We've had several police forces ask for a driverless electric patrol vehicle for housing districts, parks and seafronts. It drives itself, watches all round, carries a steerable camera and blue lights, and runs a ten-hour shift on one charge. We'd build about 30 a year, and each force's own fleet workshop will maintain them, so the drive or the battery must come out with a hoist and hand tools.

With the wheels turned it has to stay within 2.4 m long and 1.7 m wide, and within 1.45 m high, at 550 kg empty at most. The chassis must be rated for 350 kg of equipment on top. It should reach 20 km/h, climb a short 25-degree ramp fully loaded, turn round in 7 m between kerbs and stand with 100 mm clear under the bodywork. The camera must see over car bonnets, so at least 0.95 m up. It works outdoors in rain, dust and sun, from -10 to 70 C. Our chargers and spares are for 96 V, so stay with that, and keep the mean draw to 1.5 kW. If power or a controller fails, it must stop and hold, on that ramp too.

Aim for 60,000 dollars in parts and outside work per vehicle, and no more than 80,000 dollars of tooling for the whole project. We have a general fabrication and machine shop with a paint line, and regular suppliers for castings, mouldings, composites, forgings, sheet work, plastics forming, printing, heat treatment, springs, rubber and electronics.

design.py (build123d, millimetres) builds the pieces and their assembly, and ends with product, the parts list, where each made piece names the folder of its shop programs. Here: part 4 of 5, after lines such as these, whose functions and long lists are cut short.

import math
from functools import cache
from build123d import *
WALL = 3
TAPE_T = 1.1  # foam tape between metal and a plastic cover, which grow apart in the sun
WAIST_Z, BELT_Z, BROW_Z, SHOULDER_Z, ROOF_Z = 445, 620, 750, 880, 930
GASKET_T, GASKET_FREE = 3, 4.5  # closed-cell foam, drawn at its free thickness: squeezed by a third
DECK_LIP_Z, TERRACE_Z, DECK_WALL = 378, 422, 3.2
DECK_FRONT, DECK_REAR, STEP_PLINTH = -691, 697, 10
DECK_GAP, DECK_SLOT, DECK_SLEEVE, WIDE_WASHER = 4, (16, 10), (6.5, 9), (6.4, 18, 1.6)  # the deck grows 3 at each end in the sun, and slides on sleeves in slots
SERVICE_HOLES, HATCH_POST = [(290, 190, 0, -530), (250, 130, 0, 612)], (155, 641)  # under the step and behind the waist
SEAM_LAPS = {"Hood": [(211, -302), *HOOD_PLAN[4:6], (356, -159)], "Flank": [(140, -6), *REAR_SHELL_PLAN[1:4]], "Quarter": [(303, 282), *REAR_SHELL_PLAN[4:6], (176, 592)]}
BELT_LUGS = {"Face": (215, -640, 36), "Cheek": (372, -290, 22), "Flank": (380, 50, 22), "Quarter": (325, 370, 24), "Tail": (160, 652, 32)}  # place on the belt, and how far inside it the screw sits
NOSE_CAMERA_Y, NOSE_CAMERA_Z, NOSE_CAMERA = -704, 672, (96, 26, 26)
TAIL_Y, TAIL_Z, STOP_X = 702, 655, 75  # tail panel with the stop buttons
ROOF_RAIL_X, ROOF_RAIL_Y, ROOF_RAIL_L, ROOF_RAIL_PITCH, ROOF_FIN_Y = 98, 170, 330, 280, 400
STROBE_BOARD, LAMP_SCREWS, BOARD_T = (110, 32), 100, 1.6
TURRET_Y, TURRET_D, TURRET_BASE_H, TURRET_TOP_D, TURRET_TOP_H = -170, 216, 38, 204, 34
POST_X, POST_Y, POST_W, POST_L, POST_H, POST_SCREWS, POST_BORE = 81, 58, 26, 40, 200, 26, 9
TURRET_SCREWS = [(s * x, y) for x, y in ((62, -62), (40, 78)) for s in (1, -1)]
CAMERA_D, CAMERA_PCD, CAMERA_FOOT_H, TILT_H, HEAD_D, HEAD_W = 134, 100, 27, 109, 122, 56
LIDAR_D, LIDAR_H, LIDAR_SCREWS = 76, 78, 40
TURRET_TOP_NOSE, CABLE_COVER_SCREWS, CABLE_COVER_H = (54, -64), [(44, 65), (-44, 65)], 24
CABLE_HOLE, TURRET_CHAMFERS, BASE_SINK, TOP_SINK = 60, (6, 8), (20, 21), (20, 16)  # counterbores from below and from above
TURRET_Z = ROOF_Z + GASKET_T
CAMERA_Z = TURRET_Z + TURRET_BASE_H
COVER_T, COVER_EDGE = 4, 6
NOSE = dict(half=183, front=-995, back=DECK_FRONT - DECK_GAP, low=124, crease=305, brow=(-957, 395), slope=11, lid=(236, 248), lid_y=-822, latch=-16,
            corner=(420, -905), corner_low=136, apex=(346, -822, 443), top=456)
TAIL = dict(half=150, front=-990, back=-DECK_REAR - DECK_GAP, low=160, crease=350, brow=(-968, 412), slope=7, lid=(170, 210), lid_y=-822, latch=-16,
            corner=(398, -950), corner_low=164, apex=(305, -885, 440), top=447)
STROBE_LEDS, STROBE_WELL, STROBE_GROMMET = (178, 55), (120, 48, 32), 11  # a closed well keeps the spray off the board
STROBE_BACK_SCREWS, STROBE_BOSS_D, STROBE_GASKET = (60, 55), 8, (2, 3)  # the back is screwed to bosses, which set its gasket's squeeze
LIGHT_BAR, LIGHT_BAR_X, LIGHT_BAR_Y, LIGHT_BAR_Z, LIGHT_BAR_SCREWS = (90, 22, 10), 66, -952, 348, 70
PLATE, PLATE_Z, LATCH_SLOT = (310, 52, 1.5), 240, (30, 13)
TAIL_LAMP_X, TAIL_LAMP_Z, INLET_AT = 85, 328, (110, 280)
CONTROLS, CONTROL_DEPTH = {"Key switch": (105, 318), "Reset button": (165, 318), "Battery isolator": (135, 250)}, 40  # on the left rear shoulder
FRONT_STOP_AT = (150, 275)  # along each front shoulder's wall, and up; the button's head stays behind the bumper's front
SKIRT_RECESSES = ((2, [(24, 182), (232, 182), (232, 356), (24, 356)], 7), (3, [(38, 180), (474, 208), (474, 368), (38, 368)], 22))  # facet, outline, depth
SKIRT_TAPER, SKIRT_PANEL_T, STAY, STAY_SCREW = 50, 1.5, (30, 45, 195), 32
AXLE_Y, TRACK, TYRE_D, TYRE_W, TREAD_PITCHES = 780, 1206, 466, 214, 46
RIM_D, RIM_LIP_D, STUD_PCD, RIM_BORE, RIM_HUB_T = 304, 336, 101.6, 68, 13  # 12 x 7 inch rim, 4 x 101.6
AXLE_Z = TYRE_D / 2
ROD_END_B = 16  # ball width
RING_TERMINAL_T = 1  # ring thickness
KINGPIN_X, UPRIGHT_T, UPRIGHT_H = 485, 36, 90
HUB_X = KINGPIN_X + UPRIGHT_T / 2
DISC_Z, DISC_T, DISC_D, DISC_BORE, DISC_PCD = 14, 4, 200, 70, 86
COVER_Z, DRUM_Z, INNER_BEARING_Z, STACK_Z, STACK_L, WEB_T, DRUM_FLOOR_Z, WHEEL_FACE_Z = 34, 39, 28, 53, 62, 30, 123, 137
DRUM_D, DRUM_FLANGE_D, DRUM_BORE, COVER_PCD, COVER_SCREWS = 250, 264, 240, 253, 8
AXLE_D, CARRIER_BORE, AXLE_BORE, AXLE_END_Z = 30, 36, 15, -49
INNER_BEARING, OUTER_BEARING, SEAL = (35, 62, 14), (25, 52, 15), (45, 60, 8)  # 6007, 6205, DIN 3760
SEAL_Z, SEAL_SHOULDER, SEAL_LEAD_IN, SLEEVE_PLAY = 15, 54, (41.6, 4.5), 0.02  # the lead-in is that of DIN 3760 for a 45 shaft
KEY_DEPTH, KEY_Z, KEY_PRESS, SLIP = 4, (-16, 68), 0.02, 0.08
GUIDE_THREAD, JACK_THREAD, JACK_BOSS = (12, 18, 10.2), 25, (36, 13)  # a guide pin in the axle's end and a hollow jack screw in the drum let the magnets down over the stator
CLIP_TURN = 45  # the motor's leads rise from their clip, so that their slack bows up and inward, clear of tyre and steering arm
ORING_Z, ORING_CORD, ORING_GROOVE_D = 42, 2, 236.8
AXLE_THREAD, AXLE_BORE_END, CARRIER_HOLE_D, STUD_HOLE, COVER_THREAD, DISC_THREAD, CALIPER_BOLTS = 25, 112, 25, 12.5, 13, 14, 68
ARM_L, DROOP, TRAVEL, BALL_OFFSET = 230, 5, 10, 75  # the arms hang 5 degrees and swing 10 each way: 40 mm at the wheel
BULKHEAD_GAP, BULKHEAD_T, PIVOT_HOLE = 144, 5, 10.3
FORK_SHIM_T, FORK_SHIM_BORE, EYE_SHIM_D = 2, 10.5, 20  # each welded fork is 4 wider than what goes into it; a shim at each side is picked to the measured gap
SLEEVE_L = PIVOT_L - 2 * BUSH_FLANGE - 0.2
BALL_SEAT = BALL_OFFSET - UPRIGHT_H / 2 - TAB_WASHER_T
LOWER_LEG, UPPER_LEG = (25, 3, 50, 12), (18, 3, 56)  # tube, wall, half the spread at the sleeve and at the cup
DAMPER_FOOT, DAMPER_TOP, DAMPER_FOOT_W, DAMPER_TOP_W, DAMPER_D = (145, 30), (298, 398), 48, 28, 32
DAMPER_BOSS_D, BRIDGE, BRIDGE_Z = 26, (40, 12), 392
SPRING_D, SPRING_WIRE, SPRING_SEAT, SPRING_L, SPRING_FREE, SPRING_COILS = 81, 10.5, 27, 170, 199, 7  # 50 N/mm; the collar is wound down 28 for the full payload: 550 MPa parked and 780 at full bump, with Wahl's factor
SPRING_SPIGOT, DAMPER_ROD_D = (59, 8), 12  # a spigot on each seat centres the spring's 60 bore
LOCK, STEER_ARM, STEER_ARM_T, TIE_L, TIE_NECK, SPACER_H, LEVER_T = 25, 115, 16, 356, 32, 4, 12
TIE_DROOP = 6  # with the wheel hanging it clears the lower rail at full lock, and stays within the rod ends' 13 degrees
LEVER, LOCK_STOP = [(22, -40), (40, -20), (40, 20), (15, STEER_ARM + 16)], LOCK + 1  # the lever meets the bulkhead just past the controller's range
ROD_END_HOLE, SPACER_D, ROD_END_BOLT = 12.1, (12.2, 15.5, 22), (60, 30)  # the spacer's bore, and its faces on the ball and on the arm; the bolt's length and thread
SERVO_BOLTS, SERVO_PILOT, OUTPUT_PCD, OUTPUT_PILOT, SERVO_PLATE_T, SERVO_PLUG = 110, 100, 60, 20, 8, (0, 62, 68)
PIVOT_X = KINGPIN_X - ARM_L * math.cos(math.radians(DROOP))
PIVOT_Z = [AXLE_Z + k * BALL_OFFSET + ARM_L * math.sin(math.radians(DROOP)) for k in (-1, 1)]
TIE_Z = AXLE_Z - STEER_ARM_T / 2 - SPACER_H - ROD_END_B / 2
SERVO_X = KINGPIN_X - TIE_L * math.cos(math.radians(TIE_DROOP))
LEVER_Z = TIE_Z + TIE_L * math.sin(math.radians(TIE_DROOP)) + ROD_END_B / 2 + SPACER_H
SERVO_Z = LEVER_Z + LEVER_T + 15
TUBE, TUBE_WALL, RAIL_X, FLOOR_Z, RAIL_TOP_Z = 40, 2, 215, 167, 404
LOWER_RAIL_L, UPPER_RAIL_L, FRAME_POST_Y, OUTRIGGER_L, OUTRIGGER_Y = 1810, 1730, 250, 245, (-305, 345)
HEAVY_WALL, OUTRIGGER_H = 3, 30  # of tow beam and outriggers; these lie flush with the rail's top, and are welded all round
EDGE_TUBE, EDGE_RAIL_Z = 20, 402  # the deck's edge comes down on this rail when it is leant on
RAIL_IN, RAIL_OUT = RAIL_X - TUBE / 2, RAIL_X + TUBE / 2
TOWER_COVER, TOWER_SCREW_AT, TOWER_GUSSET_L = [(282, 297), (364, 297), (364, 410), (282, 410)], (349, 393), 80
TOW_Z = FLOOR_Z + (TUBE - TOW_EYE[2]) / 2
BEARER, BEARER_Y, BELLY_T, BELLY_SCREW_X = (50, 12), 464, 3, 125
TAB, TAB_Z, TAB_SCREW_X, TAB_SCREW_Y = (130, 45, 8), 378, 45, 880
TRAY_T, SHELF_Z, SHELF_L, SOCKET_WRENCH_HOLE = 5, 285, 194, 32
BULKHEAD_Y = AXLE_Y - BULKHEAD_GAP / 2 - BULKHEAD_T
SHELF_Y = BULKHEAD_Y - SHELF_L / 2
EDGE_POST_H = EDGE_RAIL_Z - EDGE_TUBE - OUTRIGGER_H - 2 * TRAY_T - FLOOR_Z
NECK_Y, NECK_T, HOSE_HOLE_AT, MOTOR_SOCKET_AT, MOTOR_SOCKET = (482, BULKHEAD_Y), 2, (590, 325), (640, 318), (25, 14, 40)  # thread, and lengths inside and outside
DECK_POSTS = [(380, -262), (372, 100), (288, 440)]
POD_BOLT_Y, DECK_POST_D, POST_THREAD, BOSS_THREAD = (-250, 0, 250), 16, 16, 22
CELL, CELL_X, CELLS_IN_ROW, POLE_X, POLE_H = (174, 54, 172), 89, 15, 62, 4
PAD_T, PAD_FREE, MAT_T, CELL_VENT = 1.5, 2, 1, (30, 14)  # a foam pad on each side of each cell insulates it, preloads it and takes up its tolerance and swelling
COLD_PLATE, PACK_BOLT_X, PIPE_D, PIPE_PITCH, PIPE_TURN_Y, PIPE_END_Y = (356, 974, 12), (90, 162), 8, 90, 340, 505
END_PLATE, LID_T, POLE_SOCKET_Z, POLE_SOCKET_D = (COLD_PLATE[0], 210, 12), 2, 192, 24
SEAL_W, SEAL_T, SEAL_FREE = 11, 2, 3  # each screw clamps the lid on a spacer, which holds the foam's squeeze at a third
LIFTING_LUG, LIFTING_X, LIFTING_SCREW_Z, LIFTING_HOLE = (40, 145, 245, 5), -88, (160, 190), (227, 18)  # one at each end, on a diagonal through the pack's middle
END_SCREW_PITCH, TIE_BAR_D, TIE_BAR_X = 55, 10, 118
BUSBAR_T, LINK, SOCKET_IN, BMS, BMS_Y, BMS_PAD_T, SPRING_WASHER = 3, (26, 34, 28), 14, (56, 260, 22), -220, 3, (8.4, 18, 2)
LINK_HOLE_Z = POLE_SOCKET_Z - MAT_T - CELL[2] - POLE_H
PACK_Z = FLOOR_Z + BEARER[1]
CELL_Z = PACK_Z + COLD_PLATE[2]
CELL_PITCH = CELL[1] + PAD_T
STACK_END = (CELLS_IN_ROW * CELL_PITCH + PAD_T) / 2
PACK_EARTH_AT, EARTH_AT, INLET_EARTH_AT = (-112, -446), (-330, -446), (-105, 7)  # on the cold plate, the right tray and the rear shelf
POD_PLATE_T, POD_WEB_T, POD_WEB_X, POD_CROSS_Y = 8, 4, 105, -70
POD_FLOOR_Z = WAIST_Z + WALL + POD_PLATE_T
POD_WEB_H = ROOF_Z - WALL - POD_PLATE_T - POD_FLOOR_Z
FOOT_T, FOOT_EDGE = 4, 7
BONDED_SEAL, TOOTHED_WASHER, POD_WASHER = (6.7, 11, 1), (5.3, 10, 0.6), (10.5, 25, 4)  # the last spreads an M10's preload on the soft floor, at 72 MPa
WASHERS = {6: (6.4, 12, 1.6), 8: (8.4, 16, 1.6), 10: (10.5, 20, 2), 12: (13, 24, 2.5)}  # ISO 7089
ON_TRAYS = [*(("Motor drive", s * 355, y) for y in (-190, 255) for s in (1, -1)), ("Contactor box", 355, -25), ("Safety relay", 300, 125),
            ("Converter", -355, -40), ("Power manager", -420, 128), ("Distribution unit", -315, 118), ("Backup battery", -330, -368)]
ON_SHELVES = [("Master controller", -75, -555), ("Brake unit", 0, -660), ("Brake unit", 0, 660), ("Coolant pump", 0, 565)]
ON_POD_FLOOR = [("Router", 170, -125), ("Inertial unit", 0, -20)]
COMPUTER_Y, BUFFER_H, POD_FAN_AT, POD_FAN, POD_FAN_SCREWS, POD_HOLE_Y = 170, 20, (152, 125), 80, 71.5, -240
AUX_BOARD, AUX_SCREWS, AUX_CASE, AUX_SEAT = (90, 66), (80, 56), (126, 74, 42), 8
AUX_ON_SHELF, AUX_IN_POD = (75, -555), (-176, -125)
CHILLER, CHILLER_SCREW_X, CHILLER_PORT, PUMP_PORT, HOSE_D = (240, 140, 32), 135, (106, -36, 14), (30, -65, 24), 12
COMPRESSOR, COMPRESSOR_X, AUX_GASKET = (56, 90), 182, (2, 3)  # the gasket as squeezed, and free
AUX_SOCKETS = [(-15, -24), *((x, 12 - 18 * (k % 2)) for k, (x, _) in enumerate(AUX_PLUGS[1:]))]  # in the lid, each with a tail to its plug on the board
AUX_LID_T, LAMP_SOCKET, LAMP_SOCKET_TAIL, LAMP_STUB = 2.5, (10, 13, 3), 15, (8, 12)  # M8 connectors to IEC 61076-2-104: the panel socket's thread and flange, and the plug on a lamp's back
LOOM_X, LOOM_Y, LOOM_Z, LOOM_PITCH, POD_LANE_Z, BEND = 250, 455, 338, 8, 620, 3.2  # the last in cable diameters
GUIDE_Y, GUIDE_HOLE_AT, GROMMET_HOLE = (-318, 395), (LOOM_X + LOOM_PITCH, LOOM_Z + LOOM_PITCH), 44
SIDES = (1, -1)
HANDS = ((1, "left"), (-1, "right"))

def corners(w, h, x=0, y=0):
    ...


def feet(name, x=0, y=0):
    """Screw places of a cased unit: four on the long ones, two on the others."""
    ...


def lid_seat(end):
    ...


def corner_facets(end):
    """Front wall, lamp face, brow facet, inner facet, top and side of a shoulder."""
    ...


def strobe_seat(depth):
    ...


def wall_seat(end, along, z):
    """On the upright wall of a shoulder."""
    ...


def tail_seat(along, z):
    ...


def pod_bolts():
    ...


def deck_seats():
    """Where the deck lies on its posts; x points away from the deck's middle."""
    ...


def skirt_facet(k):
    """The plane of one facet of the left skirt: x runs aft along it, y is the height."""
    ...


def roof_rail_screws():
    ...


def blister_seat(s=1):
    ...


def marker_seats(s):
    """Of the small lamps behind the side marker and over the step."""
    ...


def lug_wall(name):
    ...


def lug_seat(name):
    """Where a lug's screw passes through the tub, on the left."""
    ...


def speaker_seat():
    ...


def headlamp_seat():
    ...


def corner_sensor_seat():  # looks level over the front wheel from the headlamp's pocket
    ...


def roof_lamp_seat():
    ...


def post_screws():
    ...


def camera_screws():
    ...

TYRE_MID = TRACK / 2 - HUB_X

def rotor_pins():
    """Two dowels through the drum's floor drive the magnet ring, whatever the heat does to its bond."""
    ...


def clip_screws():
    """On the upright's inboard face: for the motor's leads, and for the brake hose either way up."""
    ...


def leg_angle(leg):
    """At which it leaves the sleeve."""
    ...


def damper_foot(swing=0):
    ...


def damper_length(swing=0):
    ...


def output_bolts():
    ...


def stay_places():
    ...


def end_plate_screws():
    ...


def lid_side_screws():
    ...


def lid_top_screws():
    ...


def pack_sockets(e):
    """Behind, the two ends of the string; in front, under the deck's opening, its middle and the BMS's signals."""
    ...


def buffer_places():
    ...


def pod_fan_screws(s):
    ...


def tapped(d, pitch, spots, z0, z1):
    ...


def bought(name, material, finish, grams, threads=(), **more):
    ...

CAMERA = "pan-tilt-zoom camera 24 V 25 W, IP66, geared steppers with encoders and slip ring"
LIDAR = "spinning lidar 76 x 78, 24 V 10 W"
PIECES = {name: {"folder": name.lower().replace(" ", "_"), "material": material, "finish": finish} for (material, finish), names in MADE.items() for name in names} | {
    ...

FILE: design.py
    "Camera head": bought(CAMERA, "aluminium", "#0e0f12 paint", 600),
    "Lidar": bought(LIDAR, "aluminium", "aluminium", 560, tapped(4, 0.7, corners(LIDAR_SCREWS, LIDAR_SCREWS), 0, 9)),
    "Lidar window": bought(LIDAR, "PC", "black plastic", 40),
    "Lock nut M10": {"bought": "ISO7040 M10"}, "Lock nut M12": {"bought": "ISO7040 M12"}, "Jam nut M12": {"bought": "ISO4035 M12"}, **{f"Washer M{d}": {"bought": f"ISO7089 M{d}", "finish": "blackened steel"} for d in WASHERS},
    "Insert M6": {"bought": "INSERT M6x10"}, "Board screw": {"bought": "TAPPING 2.9x9.5"},
}
PLACES, BODIES, JOINS, JOINTS, LOOPS, STOPS, BENDS, SPRINGS, DRIVES, WHEELS = {}, {"chassis": []}, [], [], [], [], [], [], [], []
ABOVE, BELOW, AHEAD, BEHIND = (0, 0, 1), (0, 0, -1), (0, -1, 0), (0, 1, 0)
FLIP, ALONG_X, ALONG_Y = Rot(180, 0, 0), Rot(0, 90, 0), Rot(-90, 0, 0)
CORNERS = {"front left": (1, -1), "front right": (-1, -1), "rear left": (1, 1), "rear right": (-1, 1)}


def put(piece, place=Location(), body="chassis"):
    """Enters a copy, and gives its name."""
    PLACES.setdefault(piece, []).append(Location(place))
    BODIES.setdefault(body, []).append(f"{piece}-{len(PLACES[piece])}")
    return BODIES[body][-1]


def place_of(copy):
    piece, _, number = copy.rpartition("-")
    return PLACES[piece][int(number) - 1]


def at(place, *point):
    return [round(v, 4) for v in (place * Pos(*point)).position]


def toward(place, way=ABOVE):
    return [round(v, 6) for v in (place * Pos(*way)).position - place.position]


def join(kind, copy, *others):
    JOINS.extend([copy, other, kind] for other in others)
    return copy


def fit(copies, way=None, travel=60):
    return {"put": [copies] if isinstance(copies, str) else list(copies), **({"from": list(way), "travel": travel} if way else {})}


def group(name, steps, way, travel):
    return [{"group": name, "steps": steps}, fit("@" + name, way, travel)]


def screws(head, d, length, places, body="chassis"):
    """One step that drives a set of parallel screws."""
    piece = f"{head} screw M{d}x{length}" + {"Cap": ", thread lock", "Pivot": ""}.get(head, ", nylon locking patch")
    PIECES[piece] = {"bought": f"{'ISO7380' if head == 'Button' else 'ISO4762'} M{d}x{length}"}
    return fit([put(piece, place, body) for place in places], toward(places[0]), length + 2)

def on_washers(head, d, length, places):
    return [fit([put(f"Washer M{d}", place) for place in places], toward(places[0]), 10), screws(head, d, length, [place * Pos(0, 0, WASHERS[d][2]) for place in places])]


def on_seals(head, length, places):
    return [fit([put("Bonded seal", place) for place in places], toward(places[0]), 25), screws(head, 6, length, [place * Pos(0, 0, BONDED_SEAL[2]) for place in places])]


def corner_frame(s, e):
    """x points out to the wheel."""
    return Pos(0, e * AXLE_Y) * Rot(0, 0, 90 - 90 * s)


def build_frame():
    rails = {s: put("Lower rail", Pos(s * RAIL_X, 0, FLOOR_Z + TUBE / 2) * Rot(0, 0, 90)) for s in SIDES}
    tops = {s: put("Upper rail", Pos(s * RAIL_X, 0, RAIL_TOP_Z - TUBE / 2) * Rot(0, 0, 90)) for s in SIDES}
    bearers = [join("weld", put("Bearer", Pos(0, y, FLOOR_Z)), *rails.values()) for y in (-BEARER_Y, 0, BEARER_Y)]
    steps = [fit(rails[1]), fit(bearers, ABOVE), fit(rails[-1], (-1, 0, 0))]
    inner = {}
    for e in SIDES:
        end = Rot(0, 0, 90 - 90 * e)
        face = AXLE_Y + BULKHEAD_GAP / 2 + BULKHEAD_T
        walls = inner[e], outer = [join("weld", put("Bulkhead", end * Pos(0, y) * Rot(90, 0, 0)), *rails.values(), *tops.values()) for y in (AXLE_Y - BULKHEAD_GAP / 2, face)]
        steps += [fit(walls, ABOVE), fit(join("weld", put("Servo plate", end * Pos(0, AXLE_Y, SERVO_Z - SERVO_PLATE_T)), *walls), ABOVE, 150)]
        for s in SIDES:
            bridge = join("weld", put("Tower bridge", end * corner_frame(s, 1) * Pos(DAMPER_TOP[0] - DAMPER_BOSS_D / 2 - BRIDGE[1], 0, BRIDGE_Z) * Location(Plane.YZ)), *walls)
            bosses = [put("Damper boss", end * Pos(s * DAMPER_TOP[0], AXLE_Y + y, DAMPER_TOP[1]) * ALONG_Y) for y in (-BULKHEAD_GAP / 2, DAMPER_TOP_W / 2)]
            steps += [fit(bridge, ABOVE), fit([join("weld", boss, wall, bridge) for boss, wall in zip(bosses, walls)], ABOVE)]
        steps += [fit([join("weld", put("Cover tab", end * Pos(0, face, z)), outer) for z in (FLOOR_Z, TAB_Z)], (0, e, 0))]
    front, rear = (join("weld", put(name, Pos(0, e * (LOWER_RAIL_L + TUBE) / 2, FLOOR_Z + TUBE / 2)), *rails.values()) for name, e in (("Bumper beam", -1), ("Tow beam", 1)))
    eye = join("weld", put("Tow eye", Pos(0, LOWER_RAIL_L / 2 + TUBE, TOW_Z)), rear)
    steps += [fit(front, AHEAD), *group("tow beam", [fit(rear), fit(eye, AHEAD, 130)], BEHIND, 60)]
    steps += [fit(join("weld", put("Chiller foot", Pos(0, (LOWER_RAIL_L + TUBE) / 2, FLOOR_Z + TUBE)), rear), ABOVE)]
    shelves = {e: join("weld", put(name, Pos(0, e * SHELF_Y, SHELF_Z)), inner[e]) for name, e in (("Front shelf", -1), ("Rear shelf", 1))}
    posts = [join("weld", put("Frame post", Pos(s * RAIL_X, e * FRAME_POST_Y, (FLOOR_Z + RAIL_TOP_Z) / 2) * ALONG_X), rails[s], tops[s]) for s, e in CORNERS.values()]
    steps += [fit(shelves.values(), ABOVE, 150), fit(posts, ABOVE), fit(tops.values(), ABOVE)]
    for s, name in ((1, "Tray left"), (-1, "Tray right")):
        tray = join("weld", put(name, Pos(0, 0, FLOOR_Z + TRAY_T)), rails[s])
        outriggers = [join("weld", put("Outrigger", Pos(s * (RAIL_OUT + OUTRIGGER_L / 2), y, FLOOR_Z + 2 * TRAY_T + OUTRIGGER_H / 2)), tray, rails[s]) for y in OUTRIGGER_Y]
        edge = Pos(s * (RAIL_OUT + OUTRIGGER_L - EDGE_TUBE / 2), 0, EDGE_RAIL_Z - EDGE_TUBE)
        props = [join("weld", put("Edge post", edge * Pos(0, y, -EDGE_POST_H / 2) * ALONG_X), arm) for y, arm in zip(OUTRIGGER_Y, outriggers)]
        steps += [fit(tray, (s, 0, 0)), fit(outriggers, ABOVE), fit(props, ABOVE), fit(join("weld", put("Edge rail", edge * Pos(0, sum(OUTRIGGER_Y) / 2, EDGE_TUBE / 2) * Rot(0, 0, 90)), *props), ABOVE)]
        steps += [fit([join("weld", put("Loom guide", guide_place(s, e)), tops[s]) for e in SIDES], (s, 0, 0))]
        steps += [fit([join("weld", put("Hatch post", Pos(s * HATCH_POST[0], e * HATCH_POST[1], WAIST_Z - DECK_WALL)), shelves[e]) for e in SIDES], ABOVE)]
        steps += [fit([join("weld", put("Deck post", Pos(s * x, y, TERRACE_Z - DECK_WALL)), tray) for x, y in DECK_POSTS], ABOVE)]
        steps += [fit([join("weld", put("Pod boss", Pos(s * RAIL_X, y, RAIL_TOP_Z)), tops[s]) for y in POD_BOLT_Y], ABOVE)]
        necks = {e: join("weld", put("Neck panel", neck_place(s, e)), rails[s], tops[s], shelves[e]) for e in SIDES}
        steps += [fit(necks.values(), (s, 0, 0)), fit([join("weld", put("Tower gusset", gusset_place(s, e)), necks[e], inner[e]) for e in SIDES], (s, 0, 0))]
    return [{"group": "frame", "steps": steps}, fit("@frame"), fit([put("Edge trim", wall) for wall in PLACES["Bulkhead"]], AHEAD, 12)]


def guide_place(s, e):
    return Pos(0, GUIDE_Y[e > 0]) * Rot(0, 0, 90 - 90 * s) * Rot(90, 0, 0)


def neck_place(s, e):
    return Location(Plane((s * (RAIL_OUT + NECK_T / 2) - e * NECK_T / 2, 0, 0), x_dir=(0, e, 0), z_dir=(e, 0, 0)))


def gusset_place(s, e):
    return Location(Plane((s * (RAIL_OUT + NECK_T), e * BULKHEAD_Y, SHELF_Z + TRAY_T * (s == e)), x_dir=(s, 0, 0), z_dir=(0, 0, -s * e)))


def cover_tower(s, e):
    place = Plane((0, e * (BULKHEAD_Y - NECK_T * (s != e)), 0), x_dir=(s, 0, 0), z_dir=(0, -s, 0))
    seat = Pos(s * TOWER_SCREW_AT[0], e * (BULKHEAD_Y - NECK_T), TOWER_SCREW_AT[1]) * Rot(e * 90, 0, 0)
    return [fit(put("Tower cover", place), (0, -e, 0), 20), *on_washers("Button", 6, 12, [seat])]


def build_wishbone(name, pivot, lower):
    leg, arm = LOWER_LEG if lower else UPPER_LEG, pivot * Rot(0, DROOP, 0)
    body, ball = f"{name} {'lower' if lower else 'upper'} arm", Pos(at(arm, ARM_L, 0, 0)) * (Rot() if lower else FLIP)
    sleeve, cup = put("Pivot sleeve", arm * ALONG_Y, body), put("Ball cup", arm * Pos(ARM_L, 0), body)
    legs = [join("weld", put("Lower leg" if lower else "Upper leg", arm * turn * Pos(0, leg[2]) * Rot(0, 0, -leg_angle(leg)), body), sleeve, cup) for turn in (Rot(), FLIP)]
    steps = [fit(sleeve), fit(legs, toward(arm, (1, 0, 0))), fit(cup, toward(arm))]
    if lower:
        steps += [fit([join("weld", put("Damper lug", arm * Pos(DAMPER_FOOT[0], y, DAMPER_FOOT[1]) * Rot(90, 0, 0), body), tube) for tube, y in zip(legs, (DAMPER_FOOT_W / 2 + BULKHEAD_T, -DAMPER_FOOT_W / 2))], toward(arm))]
    for turn in (Rot(), FLIP):
        seat = pivot * turn * ALONG_Y * Pos(0, 0, SLEEVE_L / 2)
        steps += [fit(join("press", put("Bush", seat, body), sleeve), toward(seat))]
    socket = join("press", put("Ball joint socket", arm * Pos(ARM_L, 0) * (Rot() if lower else FLIP), body), cup)
    steps += [fit(put("Pivot tube", pivot * ALONG_Y), BEHIND, 150), fit([socket, put("Ball joint stud", ball, f"{name} upright")], toward(place_of(socket), BELOW), 80)]
    lock = put("Tab washer", ball * Pos(0, 0, BALL_SEAT) * Rot(0, 0, 180 * (ball.position.X > 0)), f"{name} upright")
    return [fit(lock, toward(ball, BELOW), 15), *group(body, steps, toward(ball, BELOW), 30)]


def build_hub_motor(name, hub):
    """The axle's keyways lie toward hub's y."""
    still, wheel = f"{name} upright", f"{name} wheel"
    out, inward, keyway = toward(hub), toward(hub, BELOW), toward(hub, BEHIND)

    def station(z):
        return hub * Pos(0, 0, z)

    axle, cover, drum = put("Axle", hub, still), put("Motor cover", hub, wheel), put("Rotor drum", hub, wheel)
    carrier = join("press", put("Stator carrier", station(STACK_Z) * Rot(0, 0, 90), still), axle)
    keys = [join("press", put("Parallel key", station(z) * Pos(0, d / 2 - KEY_DEPTH) * Location(Plane.ZX), still), axle) for z, d in zip(KEY_Z, (AXLE_D, CARRIER_BORE))]
    bearings = [[put(f"{side} bearing inner ring", station(z), still), join("press", put(f"{side} bearing outer ring", station(z), wheel), housing)]
                for side, z, housing in (("Inboard", INNER_BEARING_Z, cover), ("Outboard", DRUM_FLOOR_Z, drum))]
    stator = [join("glue", put("Hub motor stator", station(STACK_Z), still), carrier), put("Hub motor winding", station(STACK_Z) * FLIP, still), put("Hub motor winding", station(STACK_Z + STACK_L), still)]
    magnets = join("glue", put("Hub motor rotor", station(STACK_Z), wheel), drum)
    pins = [join("glue", put("Rotor pin", station(STACK_Z + STACK_L - 3) * spot, wheel), drum) for spot in rotor_pins()]  # retaining compound, which also seals them
    seats = [station(DRUM_FLOOR_Z - WASHERS[12][2]) * spot for spot in PolarLocations(STUD_PCD / 2, 4)]
    washers, studs = [put("Washer M12", seat, wheel) for seat in seats], [join("press", put("Wheel stud", seat, wheel), drum) for seat in seats]
    shim = put("Bearing shim", station(DRUM_FLOOR_Z + OUTER_BEARING[2]), wheel)
    sleeve = join("glue", put("Seal sleeve", hub, still), axle)  # retaining compound seals its bore
    steps = [fit(axle), fit(keys[1], keyway, 10), fit(carrier, out, 100), fit(put("Circlip", station(STACK_Z + WEB_T + 0.05), still), out), fit(stator, out, 100),
             fit(join("press", put("Motor lead bush", station(AXLE_END_Z), still), axle), inward),
             *group(f"{name} rotor", [fit(drum), fit(washers, inward, 100), fit(studs, inward, 140), fit(shim, inward, 110), fit(bearings[1], inward, 110), fit(pins, out, 25), fit(magnets, inward, 100)], out, 120),
             *group(f"{name} motor cover", [fit(cover), fit(bearings[0], out), fit(put("Cover O-ring", station(ORING_Z), wheel), out, 10), fit(join("press", put("Shaft seal", station(SEAL_Z), wheel), cover), inward)], inward, 110),
             screws("Cap", 5, 16, [station(COVER_Z) * spot * FLIP for spot in PolarLocations(COVER_PCD / 2, COVER_SCREWS)], wheel),
             fit(sleeve, inward, 85), fit(put("Motor breather", station(WHEEL_FACE_Z + JACK_BOSS[1]), wheel), out, 15),
             fit(put("Brake disc", station(DISC_Z), wheel), inward, 70), screws("Cap", 6, 16, [station(DISC_Z) * spot * FLIP for spot in PolarLocations(DISC_PCD / 2, 6)], wheel),
             fit(keys[0], keyway, 10)]
    JOINTS.append({"name": wheel, "type": "hinge", "on": still, "moves": wheel, "at": at(hub, 0, 0, TYRE_MID), "axis": [1, 0, 0]})
    DRIVES.append({"joint": wheel, "by": [stator[0], magnets], "rated": 120, "peak": 220, "speed": 1710, "brake": True})
    return steps + [fit(join("press", put("Upright", hub, still), axle), inward), fit(put("Axle nut", station(-UPRIGHT_T), still), inward)]


def hub_frame(s, e):
    return Location(Plane((s * HUB_X, e * AXLE_Y, AXLE_Z), x_dir=(0, 0, s * e), z_dir=(s, 0, 0)))


def pivot_bolt(eye, s, e, shim, fork, grip, length, body="chassis"):
    """A shim goes in at each side of the fork, and then the bolt. Its lock nut is tightened to 35 N m and no more, which the pivot tube bears."""
    ends = [Pos(eye.position) * Rot(k * 90, 0, 0) for k in (e, -e)]
    head, nut = (end * Pos(0, 0, grip / 2 + BULKHEAD_T) for end in ends)
    return [fit([put(shim, end * Pos(0, 0, fork / 2 - FORK_SHIM_T), body) for end in ends], *((ABOVE, 110) if eye.position.Z > AXLE_Z else ((s, 0, 0), 30))),
            screws("Pivot", 10, length, [head], body), fit(put("Lock nut M10", nut, body), toward(nut), 25)]


def build_corner(name, s, e):
    """Motor, upright, brake, wishbones, coil-over and tie rod are built on the bench, and slide between the towers as one."""
    side, hub, upright = corner_frame(s, e), hub_frame(s, e), f"{name} upright"
    out, inward, swing = (s, 0, 0), (-s, 0, 0), [0, -s, 0]
    pivots = [side * Pos(PIVOT_X, 0, z) for z in PIVOT_Z]
    clips = {piece: hub * Pos(s * e * x, y, z) * FLIP * Rot(0, 0, 90 - (90 - turn) * s * e) for piece, turn, (x, y, z) in zip(("Lead clip", "Hose clip"), (CLIP_TURN, 0), clip_screws())}
    unit = build_hub_motor(name, hub) + [fit([put(piece, clip, upright) for piece, clip in clips.items()], inward), screws("Cap", 5, 10, [clip * Pos(0, 0, 2) for clip in clips.values()], upright),
                                         fit(put("Brake caliper", hub, upright), (0, e, 0), 100)]
    unit += [screws("Cap", 8, 35, [hub * Pos(k * CALIPER_BOLTS / 2, -UPRIGHT_H / 2 - 20, -UPRIGHT_T / 2) * Rot(90, 0, 0) for k in SIDES], upright)]
    unit += build_wishbone(name, pivots[0], True) + build_wishbone(name, pivots[1], False)

    (x, z), top = damper_foot(), side * Pos(DAMPER_TOP[0], 0, DAMPER_TOP[1])
    strut = side * Pos(x, 0, z) * Rot(0, math.degrees(math.atan2(DAMPER_TOP[0] - x, DAMPER_TOP[1] - z)), 0)
    damper = [put("Damper body", strut, f"{name} damper"), put("Damper rod", strut, f"{name} damper rod")]
    bump_stop = put("Bump stop", strut * Pos(0, 0, SPRING_SEAT + SPRING_SPIGOT[1]), f"{name} damper rod")
    spring = put("Road spring", strut * Pos(0, 0, SPRING_SEAT), f"{name} damper")
    collar = put("Preload collar", strut * Pos(0, 0, SPRING_SEAT + SPRING_L), f"{name} damper")
    unit += group(f"{name} coil-over", [fit([*damper, bump_stop]), fit(spring, toward(strut), 220), fit(collar, toward(strut))], toward(strut), 260)
    unit += pivot_bolt(strut, s, e, "Eye shim", DAMPER_FOOT_W, DAMPER_FOOT_W, 75, f"{name} lower arm")

    JOINTS.extend([
        {"name": f"{name} suspension", "type": "hinge", "on": "chassis", "moves": f"{name} lower arm", "at": at(pivots[0]), "axis": swing, "range": [-TRAVEL, TRAVEL], "holds_by": "load"},  # the weight against the coil spring
        {"name": f"{name} upper pivot", "type": "hinge", "on": "chassis", "moves": f"{name} upper arm", "at": at(pivots[1]), "axis": swing},
        {"name": f"{name} kingpin", "type": "ball", "on": f"{name} lower arm", "moves": upright, "at": at(side, KINGPIN_X, 0, AXLE_Z - BALL_OFFSET), "axis": ABOVE},
        {"name": f"{name} damper eye", "type": "hinge", "on": "chassis", "moves": f"{name} damper", "at": at(top), "axis": swing},
        {"name": f"{name} damper stroke", "type": "slide", "on": f"{name} damper", "moves": f"{name} damper rod", "at": at(strut, 0, 0, 120), "axis": toward(strut),
         "range": [round(damper_length() - damper_length(k * TRAVEL), 2) for k in (-1, 1)]}])
    LOOPS.extend([{"between": [upright, f"{name} upper arm"], "type": "ball", "at": at(side, KINGPIN_X, 0, AXLE_Z + BALL_OFFSET), "axis": ABOVE},
                  {"between": [f"{name} damper rod", f"{name} lower arm"], "at": at(strut), "axis": swing}])
    STOPS.extend({"joint": f"{name} suspension", "at": k * TRAVEL, "between": damper} for k in SIDES)
    BENDS.append([bump_stop, damper[0]])
    SPRINGS.append({"copy": spring, "from": [f"{name} damper rod", at(strut, 0, 0, SPRING_SEAT)], "to": [f"{name} damper", at(strut, 0, 0, SPRING_SEAT + SPRING_L)]})

    balls = [Pos(s * x, e * (AXLE_Y - STEER_ARM), z) for x, z in ((SERVO_X, LEVER_Z - SPACER_H - ROD_END_B / 2), (KINGPIN_X, TIE_Z))]
    steps = build_servo(name, s, e)
    steps += group(f"{name} corner", unit + build_tie_rod(name, s, balls) + rod_end_bolt(balls[1], e, upright, STEER_ARM_T, on_washer=True), out, 450)
    for eye, shim, fork in (*((pivot, "Pivot shim", BULKHEAD_GAP) for pivot in pivots), (top, "Eye shim", DAMPER_TOP_W)):
        steps += pivot_bolt(eye, s, e, shim, fork, BULKHEAD_GAP, 170)
    return steps + rod_end_bolt(balls[0], e, f"{name} lever", LEVER_T)


def build_servo(name, s, e):
    """Lever and steering arm are equal and parallel, so the wheel turns as the servo does, within 1.5 degrees at full bump."""
    lever = f"{name} lever"
    seat, crank = (Pos(s * SERVO_X, e * AXLE_Y, z) * Rot(0, 0, 90 + 90 * e) for z in (SERVO_Z, LEVER_Z))
    servo, arm = [put("Steering servo", seat), put("Steering servo output", seat, lever)], put("Steering lever", crank, lever)
    JOINTS.append({"name": f"{name} steering", "type": "hinge", "on": "chassis", "moves": lever, "at": at(seat), "axis": ABOVE, "range": [-LOCK, LOCK]})
    DRIVES.append({"joint": f"{name} steering", "by": servo, "rated": 165, "peak": 500, "speed": 60, "brake": True})
    STOPS.extend({"joint": f"{name} steering", "at": k * LOCK_STOP, "between": [arm, f"Bulkhead-{2 - e}"]} for k in SIDES)
    return [{"put": servo, "path": [[0, 0, 8], [-s * 6, 0, 0], [0, 0, 160]]}, screws("Cap", 8, 20, [seat * Pos(x, y, 10) for x, y in corners(SERVO_BOLTS, SERVO_BOLTS)]),
            {"put": [arm], "path": [[0, 0, -25], [-s * 20, e * 110, 0], [0, e * 130, 0]]},
            screws("Cap", 8, 25, [crank * Pos(*spot) * FLIP for spot in output_bolts()], lever)]


def build_tie_rod(name, s, balls):
    lever, link, upright = f"{name} lever", f"{name} tie rod", f"{name} upright"
    line = balls[0] * Rot(0, 0, 90 - 90 * s) * Rot(0, TIE_DROOP, 0)
    steps = [fit(put("Tie rod", line, link))]
    for end, ball, body in zip((line, line * Pos(TIE_L, 0) * Rot(0, 0, 180)), balls, (lever, upright)):
        eye = end * Rot(90, 0, 0) * Rot(0, -90, 0)
        steps += group(f"{body} rod end", [fit([put("Rod end body", eye, link), put("Rod end ball", ball * Rot(90, 0, 0), body)]),
                                           fit(put("Jam nut M12", eye * Pos(0, 0, -TIE_NECK), link), toward(eye, BELOW))], toward(eye), 60)
    JOINTS.append({"name": f"{name} rod end", "type": "ball", "on": lever, "moves": link, "at": at(balls[0]), "axis": toward(line, (1, 0, 0))})
    LOOPS.append({"between": [link, upright], "type": "ball", "at": at(balls[1]), "axis": ABOVE})
    return group(link, steps, BELOW, 150)


def rod_end_bolt(ball, e, body, arm, on_washer=False):
    """The bolt stands head up in the arm's reamed hole, and its lock nut is tightened to 80 N m. A cone on each side of the ball leaves the eye its whole tilt."""
    face = ROD_END_B / 2 + SPACER_H
    seat, under = ball * Pos(0, 0, face + arm), ball * Pos(0, 0, -face)
    steps = [fit(put("Rod end spacer", ball * Pos(0, 0, face) * FLIP, body), (0, -e, 0), 30)]
    if on_washer:
        steps += [fit(put("Washer M12", seat, body), ABOVE, 10)]
        seat *= Pos(0, 0, WASHERS[12][2])
    return steps + [fit(put("Rod end bolt", seat, body), ABOVE, ROD_END_BOLT[0] + 2), fit(put("Rod end spacer", under, body), BELOW, 30), fit(put("Lock nut M12", under * FLIP, body), BELOW, 30)]


def build_wheel(name, s, e):
    hub, wheel, out = hub_frame(s, e), f"{name} wheel", (s, 0, 0)
    rim = put("Rim", hub * Pos(0, 0, TYRE_MID), wheel)
    tyre = join("press", put("Tyre", Pos(s * TRACK / 2, e * AXLE_Y, AXLE_Z) * Rot(0, -90, 0), wheel), rim)  # its air holds the beads on their seats; no valve is drawn
    WHEELS.append([wheel, tyre])
    return [*group(f"{name} road wheel", [fit(rim), fit(tyre, out, 220)], out, 220),
            fit([put("Wheel nut", hub * Pos(0, 0, WHEEL_FACE_Z + RIM_HUB_T) * spot, wheel) for spot in PolarLocations(STUD_PCD / 2, 4)], out),
            fit(join("press", put("Hub cap", hub * Pos(0, 0, WHEEL_FACE_Z + 21.2), wheel), rim), out)]  # the cap has spring tabs, and the nuts have cone seats


def build_stack(mat):
    """The string starts at plus behind on the left, runs forward, and comes back on the right. The stack is squeezed to length in a jig."""
    foot, rows = CELL_Z + MAT_T, [(k - (CELLS_IN_ROW - 1) / 2) * CELL_PITCH for k in range(CELLS_IN_ROW)]
    places = [Pos(s * CELL_X, -s * y, foot) * Rot(0, 0, 180 * k) for s in SIDES for k, y in enumerate(rows)]
    cells = [join("glue", put("Cell", place), mat) for place in places]
    pads = [put("Cell pad", Pos(0, STACK_END + (PAD_FREE - PAD_T) / 2 - k * CELL_PITCH, foot + CELL[2] / 2) * Rot(90, 0, 0)) for k in range(CELLS_IN_ROW + 1)]
    steps, bars = [fit(join("glue", pads[0], cells[0], cells[-1]))], []
    for k, pad in enumerate(pads[1:]):
        steps += [fit([cells[k], cells[-1 - k]], AHEAD, 10), fit(join("glue", pad, cells[k], cells[-1 - k]), AHEAD, 10)]
    for k in range(len(cells) - 1):  # each from a minus to the next plus; laser-welded, which leaves the cells cool
        minus, plus = (places[k] * Pos(-POLE_X, 0, CELL[2] + POLE_H)).position, (places[k + 1] * Pos(POLE_X, 0, CELL[2] + POLE_H)).position
        if k != CELLS_IN_ROW - 1:
            bars.append(join("weld", put("Busbar", Pos((minus + plus) / 2)), *cells[k:k + 2]))
    return cells, [*group("cell stack", steps, ABOVE, 20), fit(bars, ABOVE)]


def build_pack():
    base, (w, h, t) = put("Cold plate", Pos(0, 0, PACK_Z)), END_PLATE
    mat = join("glue", put("Cell mat", Pos(0, 0, CELL_Z)), base)
    cells, stack = build_stack(mat)
    # Conductive epoxy fills the pipe's groove, and the end plates are bedded in sealant
    steps = [fit(base), fit(join("glue", put("Coolant pipe", Pos(0, 0, CELL_Z - PIPE_D / 2 - 0.15)), base), ABOVE), fit(mat, ABOVE), *stack]
    ends = {e: Rot(0, 0, 90 + 90 * e) * Pos(0, -STACK_END, CELL_Z) * Rot(90, 0, 0) for e in SIDES}
    steps += [fit(join("glue", put(piece, ends[e]), base), (0, e, 0)) for piece, e in (("Pack front plate", -1), ("Pack rear plate", 1))]
    steps += [screws("Cap", 5, 25, [Pos(x, y, PACK_Z) * FLIP for x, y in end_plate_screws()]), fit([put("Pack tie bar", Pos(s * TIE_BAR_X, 0, CELL_Z + POLE_SOCKET_Z) * ALONG_Y) for s in SIDES], ABOVE)]
    for e, poles in ((1, (-1, 0)), (-1, (CELLS_IN_ROW - 1, CELLS_IN_ROW))):
        seats = [ends[e] * Pos(x, POLE_SOCKET_Z, t) for x in pack_sockets(e)[:2]]
        links = [join("weld", put("Terminal link", seat * Pos(0, -LINK_HOLE_Z, -SOCKET_IN) * ALONG_Y), cells[k]) for seat, k in zip(seats, poles)]
        backs = [seat * Pos(0, 0, -SOCKET_IN - BUSBAR_T) * FLIP for seat in seats]  # each link is brushed bright under contact grease
        steps += [*on_seals("Cap", 25, [ends[e] * Pos(s * TIE_BAR_X, POLE_SOCKET_Z, t) for s in SIDES]), fit(links, ABOVE), fit([put("Pack socket", seat) for seat in seats], (0, e, 0)),
                  fit([put("Conical washer", back) for back in backs], (0, -e, 0), 10), screws("Cap", 8, 16, [back * Pos(0, 0, SPRING_WASHER[2]) for back in backs])]
    shelf = Pos(0, BMS_Y, CELL_Z + MAT_T + CELL[2] + POLE_H + BUSBAR_T)  # between the rows, clear of the vents
    under = [f"Busbar-{k}" for k, bar in enumerate(PLACES["Busbar"], 1) if abs(bar.position.X) < CELL_X and abs(bar.position.Y - BMS_Y) < BMS[1] / 2]
    pad = join("glue", put("Manager pad", shelf), *under)
    steps += [fit(pad, ABOVE), fit(join("glue", put("Battery manager", shelf * Pos(0, 0, BMS_PAD_T)), pad), ABOVE), fit(put("Signal socket", ends[-1] * Pos(CELL_X, POLE_SOCKET_Z, t)), AHEAD),
              fit(put("Pack vent", ends[1] * Pos(0, POLE_SOCKET_Z, t)), BEHIND), fit(join("glue", put("Pack seal", Pos(0, 0, CELL_Z)), base), ABOVE, h + 20),
              *close_pack()]
    for e in SIDES:  # thread lock seals these screws
        face = ends[e] * Pos(LIFTING_X, 0, t)
        steps += [fit(put("Lifting lug", face), (0, e, 0)), screws("Cap", 8, 16, [face * Pos(0, z, LIFTING_LUG[3]) for z in LIFTING_SCREW_Z])]
    dowels = [join("press", put("Pack dowel", Pos(0, e * BEARER_Y, FLOOR_Z)), f"Bearer-{2 + e}") for e in SIDES]
    bolts = [Pos(x, y, CELL_Z) for dx in PACK_BOLT_X for x, y in corners(2 * dx, 2 * BEARER_Y)]
    return [fit(dowels, ABOVE, 20), *group("battery pack", steps, ABOVE, 290), *on_washers("Cap", 10, 25, bolts)]


def close_pack():
    """The spacers stick in the tape's holes while the lid goes on."""
    w, h, _ = END_PLATE
    rows = [[Pos(x, y, CELL_Z + h) for x, y in lid_top_screws()], *([Pos(s * w / 2, y, CELL_Z + z) * Rot(0, s * 90, 0) for y, z in lid_side_screws()] for s in SIDES)]
    return [*(fit([put("Lid spacer", seat) for seat in row], toward(row[0]), 10) for row in rows), fit(put("Pack lid", Pos(0, 0, CELL_Z)), ABOVE, h + 25),
            *(screws("Cap", 4, 12, [seat * Pos(0, 0, SEAL_T + LID_T) for seat in row]) for row in rows)]


def service_plug():
    """It goes in through the deck's front opening, once the chassis is wired."""
    plug = put("Service plug", Pos(0, -STACK_END - END_PLATE[2], CELL_Z + POLE_SOCKET_Z) * Rot(90, 0, 0))
    return {"put": [join("press", plug, "Pack socket-3", "Pack socket-4")], "path": [[0, -22, 0], [0, 0, 90]]}  # pushed on and latched


def mount_units(units, z):
    return [step for name, x, y in units for step in (fit(put(name, Pos(x, y, z)), ABOVE, 160), screws("Cap", 5, 10, [Pos(*spot, z + FOOT_T) for spot in feet(name, x, y)]))]


def build_controller(name, place):
    """The lid's tails are plugged into the open board before the lid goes down. The lamps' leads screw onto the lid from outside, and have 400 of slack for taking a cover off."""
    seat, top = place * Pos(0, 0, AUX_SEAT), place * Pos(0, 0, AUX_CASE[2])
    case = [fit(put("Controller case", place)), fit(put("Controller board", seat), ABOVE), fit([put("Board screw", seat * Pos(x, y, BOARD_T)) for x, y in corners(*AUX_SCREWS)], ABOVE)]
    case += [fit(join("glue", put("Controller gasket", top * Pos(0, 0, -AUX_GASKET[0])), case[0]["put"][0]), ABOVE)]
    lid = [fit(put("Controller lid", top)), fit([put("Lamp socket" if k else "Controller inlet", top * Pos(*spot, AUX_LID_T)) for k, spot in enumerate(AUX_SOCKETS)], ABOVE, 20),
           fit([put("Lamp socket nut", top * Pos(*spot) * FLIP) for spot in AUX_SOCKETS], BELOW, 20)]
    return [*group(name, case, ABOVE, 60), *group(f"{name} lid", lid, ABOVE, 60), screws("Button", 5, 50, [top * Pos(*spot, AUX_LID_T) for spot in feet("Controller case")])]


def coolant_ports():
    """Each spigot's end, with z pointing out of it."""
    spigots = (("Coolant pipe-1", (1.5 * PIPE_PITCH, PIPE_END_Y, 0), -90), ("Coolant pump-1", PUMP_PORT, 90), ("Chiller-1", CHILLER_PORT, 90))
    return [(copy, place_of(copy) * Pos(s * x, y, z) * Rot(turn, 0, 0)) for copy, (x, y, z), turn in spigots for s in SIDES]


def earth_studs():
    """Of the pack's case, its strap's other end, and the charge inlet. Each screw clamps metal only, on a face that is masked from the coat."""
    seats = [Pos(*PACK_EARTH_AT, CELL_Z) * Rot(0, 0, 180), Pos(*EARTH_AT, FLOOR_Z + 2 * TRAY_T), Pos(0, SHELF_Y) * Pos(*INLET_EARTH_AT, SHELF_Z + TRAY_T) * Rot(0, 0, 90)]
    rings = [seat * Pos(0, 0, TOOTHED_WASHER[2]) for seat in seats]
    return [fit([put("Toothed washer", seat) for seat in seats], ABOVE, 10), *(fit([put("Ring terminal", seat), put("Terminal sleeve", seat)], ABOVE, 10) for seat in rings),
            screws("Cap", 5, 10, [seat * Pos(0, 0, RING_TERMINAL_T) for seat in rings])]


def build_electrics():
    beam = Pos(0, (LOWER_RAIL_L + TUBE) / 2, FLOOR_Z + TUBE + BEARER[1])
    return [*earth_studs(),
            *(step for s, e in CORNERS.values() for step in through_panel("Motor socket", Pos(s * (RAIL_OUT + NECK_T), e * MOTOR_SOCKET_AT[0], MOTOR_SOCKET_AT[1]) * Rot(0, s * 90, 0), NECK_T, "Socket nut")),
            *mount_units(ON_TRAYS, FLOOR_Z + 2 * TRAY_T), *mount_units(ON_SHELVES, SHELF_Z + TRAY_T), *build_controller("chassis lamp controller", Pos(*AUX_ON_SHELF, SHELF_Z + TRAY_T)),
            fit(put("Chiller", beam), BEHIND), screws("Cap", 6, 12, [beam * Pos(s * CHILLER_SCREW_X, 0, FOOT_T) for s in SIDES]),
            *(fit(put("Grommet", neck_place(s, e) * Pos(*HOSE_HOLE_AT)), (s, 0, 0), 10) for s, e in CORNERS.values()),
            fit([put("Grommet", guide_place(s, e) * Pos(*GUIDE_HOLE_AT)) for s, e in CORNERS.values()], AHEAD, 10),
            *(fit(join("press", put("Hose coupling", port), copy), toward(port), 16) for copy, port in coolant_ports())]  # push-in, with a toothed collet


def lamp_board(piece, seat):
    """The lamps face along the seat's z, and the screws come from behind."""
    back = Location(seat) * Pos(0, 0, -BOARD_T)
    return [fit(put(piece, back), toward(back, BELOW), 20), fit([put("Board screw", back * Pos(s * LAMP_SCREWS / 2, 0) * FLIP) for s in SIDES], toward(back, BELOW), 15)]


def on_side(seat, s):
    """A left-hand seat, or its mirror image on the right."""
    def across(v):
        return Vector(s * v.X, v.Y, v.Z)
    return Plane(across(seat.origin), x_dir=across(seat.x_dir) * s, z_dir=across(seat.z_dir))


def bar_lamp(piece, seat):
    return [fit(put(piece, seat), toward(seat)), screws("Cap", 4, 10, [seat * Pos(s * LIGHT_BAR_SCREWS / 2, 0, -COVER_T) * FLIP for s in SIDES])]


def through_panel(piece, seat, wall=WALL, nut="Panel nut"):  # each unit has its own sealing ring under the bezel, undrawn
    seat = Location(seat)
    return [fit(put(piece, seat), toward(seat)), fit(put(nut, seat * Pos(0, 0, -wall) * FLIP), toward(seat, BELOW), 50)]


def mount_cover(name, steps, end, turn, lid):
    seat = turn * Location(lid_seat(end))
    steps += [fit(join("press", put("Insert M6", seat * Pos(0, end["latch"], 4)), steps[0]["put"][0]), toward(seat))]  # knurled, and set in hot
    return [*group(name, steps, toward(turn, AHEAD), 320),
            *on_washers("Button", 8, 20, [turn * Pos(s * TAB_SCREW_X, -TAB_SCREW_Y, TAB_Z + TAB[2] + 5) for s in SIDES]),
            *on_washers("Button", 8, 20, [turn * Pos(s * TAB_SCREW_X, -TAB_SCREW_Y, FLOOR_Z - BELLY_T - COVER_T) * FLIP for s in SIDES]),
            fit(put(lid, seat), toward(seat), 20), *on_washers("Button", 6, 12, [seat * Pos(0, end["latch"], 7)])]

def build_covers():
    belly = FLOOR_Z - BELLY_T
    steps = [fit(put("Belly plate", Pos(0, 0, belly)), BELOW), screws("Button", 6, 12, [Pos(s * BELLY_SCREW_X, y, belly) * FLIP for s in SIDES for y in (-BEARER_Y, 0, BEARER_Y)])]
    terrace = [Pos(s * x, y, TERRACE_Z) for s in SIDES for x, y in DECK_POSTS]
    steps += [fit(put("Deck"), ABOVE, 100), fit([put("Deck sleeve", seat) for seat in deck_seats()], ABOVE, 10), fit([put("Wide washer", spot) for spot in terrace], ABOVE, 10),
              screws("Button", 6, 16, [spot * Pos(0, 0, WIDE_WASHER[2]) for spot in terrace])]
    for s, hand in HANDS:
        skirt = put(f"Skirt {hand}")
        stays = [Location(on_side(Plane(stay), s)) for stay in stay_places()]
        recess = Location(on_side(skirt_facet(3).offset(-SKIRT_RECESSES[1][2]), s))
        backing, panel = (recess * (Pos(0, 0, low) if s > 0 else Pos(0, 0, low + thick) * Rot(0, 180, 0)) for low, thick in ((0, TAPE_T), (TAPE_T, SKIRT_PANEL_T)))
        strips, pad = [join("glue", put("Stay tape", stay), skirt) for stay in stays], join("glue", put("Panel tape", backing), skirt)
        steps += group(f"{hand} skirt", [fit(skirt), fit(strips, (-s, 0, 0)), fit([join("glue", put("Skirt stay", stay), strip) for stay, strip in zip(stays, strips)], (-s, 0, 0)),
                                         fit(pad, (s, 0, 0)), fit(join("glue", put("Skirt panel", panel), pad), (s, 0, 0))], (s, 0, 0), 300)
        steps += [screws("Cap", 5, 10, [stay * Pos(0, STAY_SCREW, -TRAY_T) * FLIP for stay in stays])]

    nose, aft = [fit(put("Bumper centre"))], Rot(0, 0, 180)
    tail = [fit(put("Rear cover centre", aft))]
    for s, hand in HANDS:
        shoulder, face = join("glue", put(f"Bumper {hand}"), "Bumper centre-1"), on_side(corner_facets(NOSE)[1], s)
        lens = join("glue", put(f"Strobe lens {hand}", face), shoulder)
        optic = join("glue", put("Strobe optic", on_side(strobe_seat(5), s)), lens)
        back = on_side(strobe_seat(STROBE_WELL[2] + WALL), s)
        nose += [fit(shoulder, (s, 0, 0)), *group(f"{hand} strobe", [fit(lens), fit(optic, tuple(-face.z_dir))], tuple(face.z_dir), 20), *lamp_board("Strobe board", on_side(strobe_seat(17), s)),
                 fit(join("glue", put("Strobe gasket", back.offset(WALL + STROBE_GASKET[0] - STROBE_GASKET[1])), shoulder), tuple(-face.z_dir), 15),
                 fit(put("Strobe back", back), tuple(-face.z_dir), 15), fit(put("Lamp grommet", back), tuple(-face.z_dir), 10),
                 fit([put("Board screw", Location(back) * Pos(*spot) * FLIP) for spot in corners(*STROBE_BACK_SCREWS)], tuple(-face.z_dir), 15),
                 *bar_lamp("Light bar", Pos(s * LIGHT_BAR_X, LIGHT_BAR_Y, LIGHT_BAR_Z) * Rot(90, 0, 0)),
                 *through_panel("Emergency stop button", on_side(wall_seat(NOSE, *FRONT_STOP_AT), s), COVER_T)]
        tail += [fit(join("glue", put(f"Rear cover {hand}", aft), "Rear cover centre-1"), (s, 0, 0)), *bar_lamp("Tail lamp", Pos(s * TAIL_LAMP_X, -TAIL["front"], TAIL_LAMP_Z) * ALONG_Y)]
    seat = Pos(0, NOSE["front"], PLATE_Z) * Rot(90, 0, 0)
    pad = join("glue", put("Plate tape", seat), "Bumper centre-1")
    nose += [fit(pad, AHEAD), fit(join("glue", put("Number plate", seat * Pos(0, 0, TAPE_T)), pad), AHEAD)]
    tail += through_panel("Charge inlet", aft * Location(tail_seat(*INLET_AT)), COVER_T, "Inlet nut")
    for piece, spot in CONTROLS.items():
        tail += through_panel(piece, aft * Location(on_side(tail_seat(*spot), -1)), COVER_T)
    return steps + mount_cover("bumper", nose, NOSE, Rot(), "Bonnet") + mount_cover("rear cover", tail, TAIL, aft, "Rear lid") + close_deck()


def close_deck():
    """Once the lamps' leads have been plugged in through its front opening."""
    steps = [service_plug()]
    for lid, e, grip, length in ((put("Step"), -1, STEP_PLINTH, 25), (put("Service cover", Pos(0, 0, WAIST_Z)), 1, LID_T, 16)):
        steps += [fit(lid, ABOVE), *on_washers("Button", 6, length, [Pos(s * HATCH_POST[0], e * HATCH_POST[1], WAIST_Z + grip) for s in SIDES])]
    return steps


def from_aside(step):
    """Under the roof plate, things come in level through the frame's open sides before they are lowered."""
    first = step["put"][0]
    x, y = AUX_IN_POD if first.startswith("@") else at(place_of(first))[:2]
    aside = [math.copysign(300, x), 0, 0] if abs(x) > POD_WEB_X else [0, math.copysign(450, y - POD_CROSS_Y), 0]
    return {"put": step["put"], "path": [[0, 0, max(step["travel"], 60)], aside]}


def build_pod_inside():
    tub = put("Pod tub")
    shell = [fit(tub), fit(join("glue", put("Belt gasket", Pos(0, 0, BELT_Z - GASKET_T)), tub), ABOVE)]
    for s, hand in HANDS:
        shell += [fit(join("glue", put("Marker lamp", seat), tub), tuple(-seat.z_dir), 10) for seat in marker_seats(s)]
        shell += [fit(join("glue", put(f"Side marker {hand}"), tub), (s, 0, 0))]
    shell += [fit(join("glue", put("Speaker", Location(speaker_seat().offset(-WALL - 0.15)) * FLIP), tub), ABOVE)]
    floor, roof = put("Pod floor", Pos(0, 0, WAIST_Z + WALL)), put("Pod roof plate", Pos(0, 0, POD_FLOOR_Z + POD_WEB_H))
    webs = [join("weld", put("Pod web", Pos(x, 0, POD_FLOOR_Z) * Location(Plane.YZ)), floor, roof) for x in (POD_WEB_X, -POD_WEB_X - POD_WEB_T)]
    cross = join("weld", put("Pod cross web", Pos(0, POD_CROSS_Y, POD_FLOOR_Z) * Rot(90, 0, 0)), floor, roof, *webs)
    units = [*mount_units(ON_POD_FLOOR, POD_FLOOR_Z), *build_controller("pod lamp controller", Pos(*AUX_IN_POD, POD_FLOOR_Z)),
             fit([put("Rubber buffer", Pos(*spot, POD_FLOOR_Z)) for spot in buffer_places()], ABOVE), fit(put("Computer", Pos(0, COMPUTER_Y, POD_FLOOR_Z + BUFFER_H)), ABOVE),
             screws("Cap", 5, 10, [Pos(*spot, POD_FLOOR_Z + BUFFER_H + FOOT_T) for spot in buffer_places()])]
    for s in SIDES:
        units += [fit(put("Pod fan", Pos(s * POD_FAN_AT[0], POD_FAN_AT[1], POD_FLOOR_Z)), ABOVE), screws("Cap", 4, 30, [Pos(*spot, POD_FLOOR_Z + 25) for spot in pod_fan_screws(s)])]
    frame = [fit(floor), fit(webs, ABOVE), fit(cross, ABOVE, 480), fit(roof, ABOVE), fit(put("Waist grommet", Pos(0, POD_HOLE_Y, WAIST_Z + WALL)), BELOW, 20),
             *(from_aside(step) if "put" in step else step for step in units)]
    bolts = [Pos(x, y, POD_FLOOR_Z) for x, y in pod_bolts()]
    return [*group("tub", shell, ABOVE, 100), *group("pod frame", frame, ABOVE, 200),
            fit([put("Pod washer", bolt) for bolt in bolts], ABOVE, 10), screws("Cap", 10, 30, [bolt * Pos(0, 0, POD_WASHER[2]) for bolt in bolts])]


def build_pod_top():
    collar, hatch, hood, band, rear = (put(piece) for piece in ("Collar", "Roof hatch", "Hood", "Light band", "Rear shell"))
    lid, cover = [fit(collar), fit(hood, AHEAD, 300), fit(rear, ABOVE, 250), fit(join("glue", put("Rear lap"), collar, rear), AHEAD)], [fit(hatch)]
    faces, fixings = [], []
    for s, hand in HANDS:
        cheek = join("glue", put(f"Cheek {hand}"), hood, collar)
        faces.append(join("glue", put(f"Face {hand}"), hood, cheek, *faces))
        lid += [fit([join("glue", put(f"{name} lap {hand}"), hood if name == "Hood" else rear, collar) for name in SEAM_LAPS], BELOW), fit(join("glue", put(f"Eyebrow {hand}"), hood), AHEAD)]
        lid += [fit(join("glue", put(f"Lamp carrier {hand}"), hood, collar, band), BELOW), *lamp_board("Strobe board", on_side(roof_lamp_seat(), s)),
                *group(f"{hand} face", [fit(faces[-1]), fit(join("glue", put(f"Headlamp {hand}"), faces[-1]), AHEAD), *lamp_board("Lamp board", on_side(headlamp_seat(), s)),
                                        *through_panel("Vision sensor", on_side(corner_sensor_seat(), s))], BELOW, 150), fit(cheek, BELOW, 150)]
        for name in BELT_LUGS:
            seat, lug = on_side(lug_seat(name), s), {"Face": faces[-1], "Cheek": cheek}.get(name)
            if not lug:
                lug = join("glue", put(f"{name} lug {hand}"), collar)
                lid += [fit(lug, tuple(-on_side(lug_wall(name), s).z_dir))]
            lid += [fit(join("press", put("Insert M6", seat.offset(-WALL - 0.1)), lug), tuple(seat.z_dir), 12)]
            fixings += on_washers("Button", 6, 16, [Location(seat)])
        blister = join("glue", put(f"Sensor blister {hand}"), rear)
        lid += group(f"{hand} blister", [fit(blister), *through_panel("Vision sensor", blister_seat(s))], tuple(blister_seat(s).z_dir), 60)
    lid += [fit(band, ABOVE), fit(join("glue", put("Sensor housing"), *faces), AHEAD), *bar_lamp("Stereo camera", Pos(0, NOSE_CAMERA_Y + NOSE_CAMERA[2] + 1, NOSE_CAMERA_Z) * Rot(90, 0, 0))]
    panel = [fit(join("glue", put("Tail panel"), collar))]
    for piece, x in (("Emergency stop button", STOP_X), ("Vision sensor", 0), ("Emergency stop button", -STOP_X)):
        panel += through_panel(piece, Pos(x, TAIL_Y, TAIL_Z) * ALONG_Y)
    cover += [fit(join("glue", put("Roof antenna", Pos(0, ROOF_FIN_Y, ROOF_Z)), hatch), ABOVE), fit(join("glue", put("Hatch seal"), hatch), BELOW),
              fit([join("glue", put("Roof rail", Pos(s * ROOF_RAIL_X, ROOF_RAIL_Y, ROOF_Z)), hatch) for s in SIDES], ABOVE)]
    return [*group("pod lid", lid + group("tail panel", panel, BEHIND, 60), ABOVE, 330), *fixings, *group("hatch", cover, ABOVE, 250),
            *on_seals("Button", 25, [Pos(x, y, ROOF_Z + 10) for x, y in roof_rail_screws()])]


def build_turret():
    base, floor = Pos(0, TURRET_Y, TURRET_Z), Pos(0, TURRET_Y, CAMERA_Z)
    top = floor * Pos(0, 0, POST_H)
    crown, tilt = top * Pos(0, 0, TURRET_TOP_H), floor * Pos(0, 0, TILT_H)
    camera = [put("Camera foot", floor), put("Camera yoke", floor, "camera yoke"), put("Camera head", tilt, "camera head")]
    lidar = [fit(put("Turret top", top)), fit([put("Lidar", crown), put("Lidar window", crown)], ABOVE), screws("Cap", 4, 20, [top * Pos(x, y, TOP_SINK[0]) * FLIP for x, y in corners(LIDAR_SCREWS, LIDAR_SCREWS)])]
    steps = [fit(put("Turret base", base)), fit(camera, ABOVE), fit([put("Turret post", floor * Pos(s * POST_X, POST_Y) * Rot(0, 0, 90 - 90 * s) * Rot(90, 0, 0)) for s in SIDES], BEHIND),
             screws("Turret", 6, 30, [base * Pos(x, y, BASE_SINK[0]) * FLIP for x, y in post_screws() + camera_screws()])]
    JOINTS.extend([{"name": "camera pan", "type": "hinge", "on": "chassis", "moves": "camera yoke", "at": at(floor, 0, 0, CAMERA_FOOT_H), "axis": ABOVE},
                   {"name": "camera tilt", "type": "hinge", "on": "camera yoke", "moves": "camera head", "at": at(tilt), "axis": [-1, 0, 0], "range": [-20, 90]}])
    DRIVES.extend([{"joint": "camera pan", "by": camera[:2], "rated": 1.5, "peak": 2, "speed": 100}, {"joint": "camera tilt", "by": camera[1:], "rated": 1, "peak": 1.5, "speed": 60}])
    return [fit(put("Turret gasket", Pos(0, TURRET_Y, ROOF_Z)), ABOVE), fit([put("Turret spacer", Pos(x, TURRET_Y + y, ROOF_Z - WALL)) for x, y in TURRET_SCREWS], ABOVE),
            *group("turret", steps, ABOVE, 60), *on_seals("Turret", 35, [floor * Pos(x, y, -BASE_SINK[1]) for x, y in TURRET_SCREWS]),
            *group("lidar", lidar, ABOVE, 60), screws("Turret", 6, 30, [crown * Pos(x, y, -TOP_SINK[1]) for x, y in post_screws()]),
            fit(join("press", put("Lidar lead bush", crown * Pos(POST_X, POST_Y, -16)), "Turret top-1"), ABOVE), fit(put("Cable cover", crown), ABOVE, 90), screws("Cap", 4, 30, [crown * Pos(*spot, CABLE_COVER_H - 4) for spot in CABLE_COVER_SCREWS])]


def build_robot():
    order = build_frame()
    for name, (s, e) in CORNERS.items():
        order += build_corner(name, s, e) + cover_tower(s, e)
    order += build_pack() + build_electrics() + build_covers()
    for name, (s, e) in CORNERS.items():
        order += build_wheel(name, s, e)
    return order + build_pod_inside() + build_pod_top() + build_turret()


def copies(piece, shape):
    return [place * shape for place in PLACES[piece]]


# ================================================================ harness and hoses
TRACTION, PLAIN, COOLANT, EARTH = "#e8731a rubber", "black rubber", "#2a62b5 rubber", "#7fae2b rubber"
CABLES, FREE_SOCKETS = [], {}


def bent(d, points, body="chassis"):
    """Points and directions along a line whose corners are bent to a cable's radius."""
    points = [Vector(p) for p in points]
    ways = [(b - a).normalized() for a, b in zip(points, points[1:])]
    stations = [(points[0], ways[0])]
    for corner, before, after in zip(points[1:], ways, ways[1:]):
        reach = BEND * d * max(math.tan(math.radians(before.get_angle(after)) / 2), 0.3)
        stations += [(corner - before * reach, before), (corner + after * reach, after)]
    return [[body, [round(v, 2) for v in point], [round(v, 4) for v in way]] for point, way in [*stations, (points[-1], ways[-1])]]
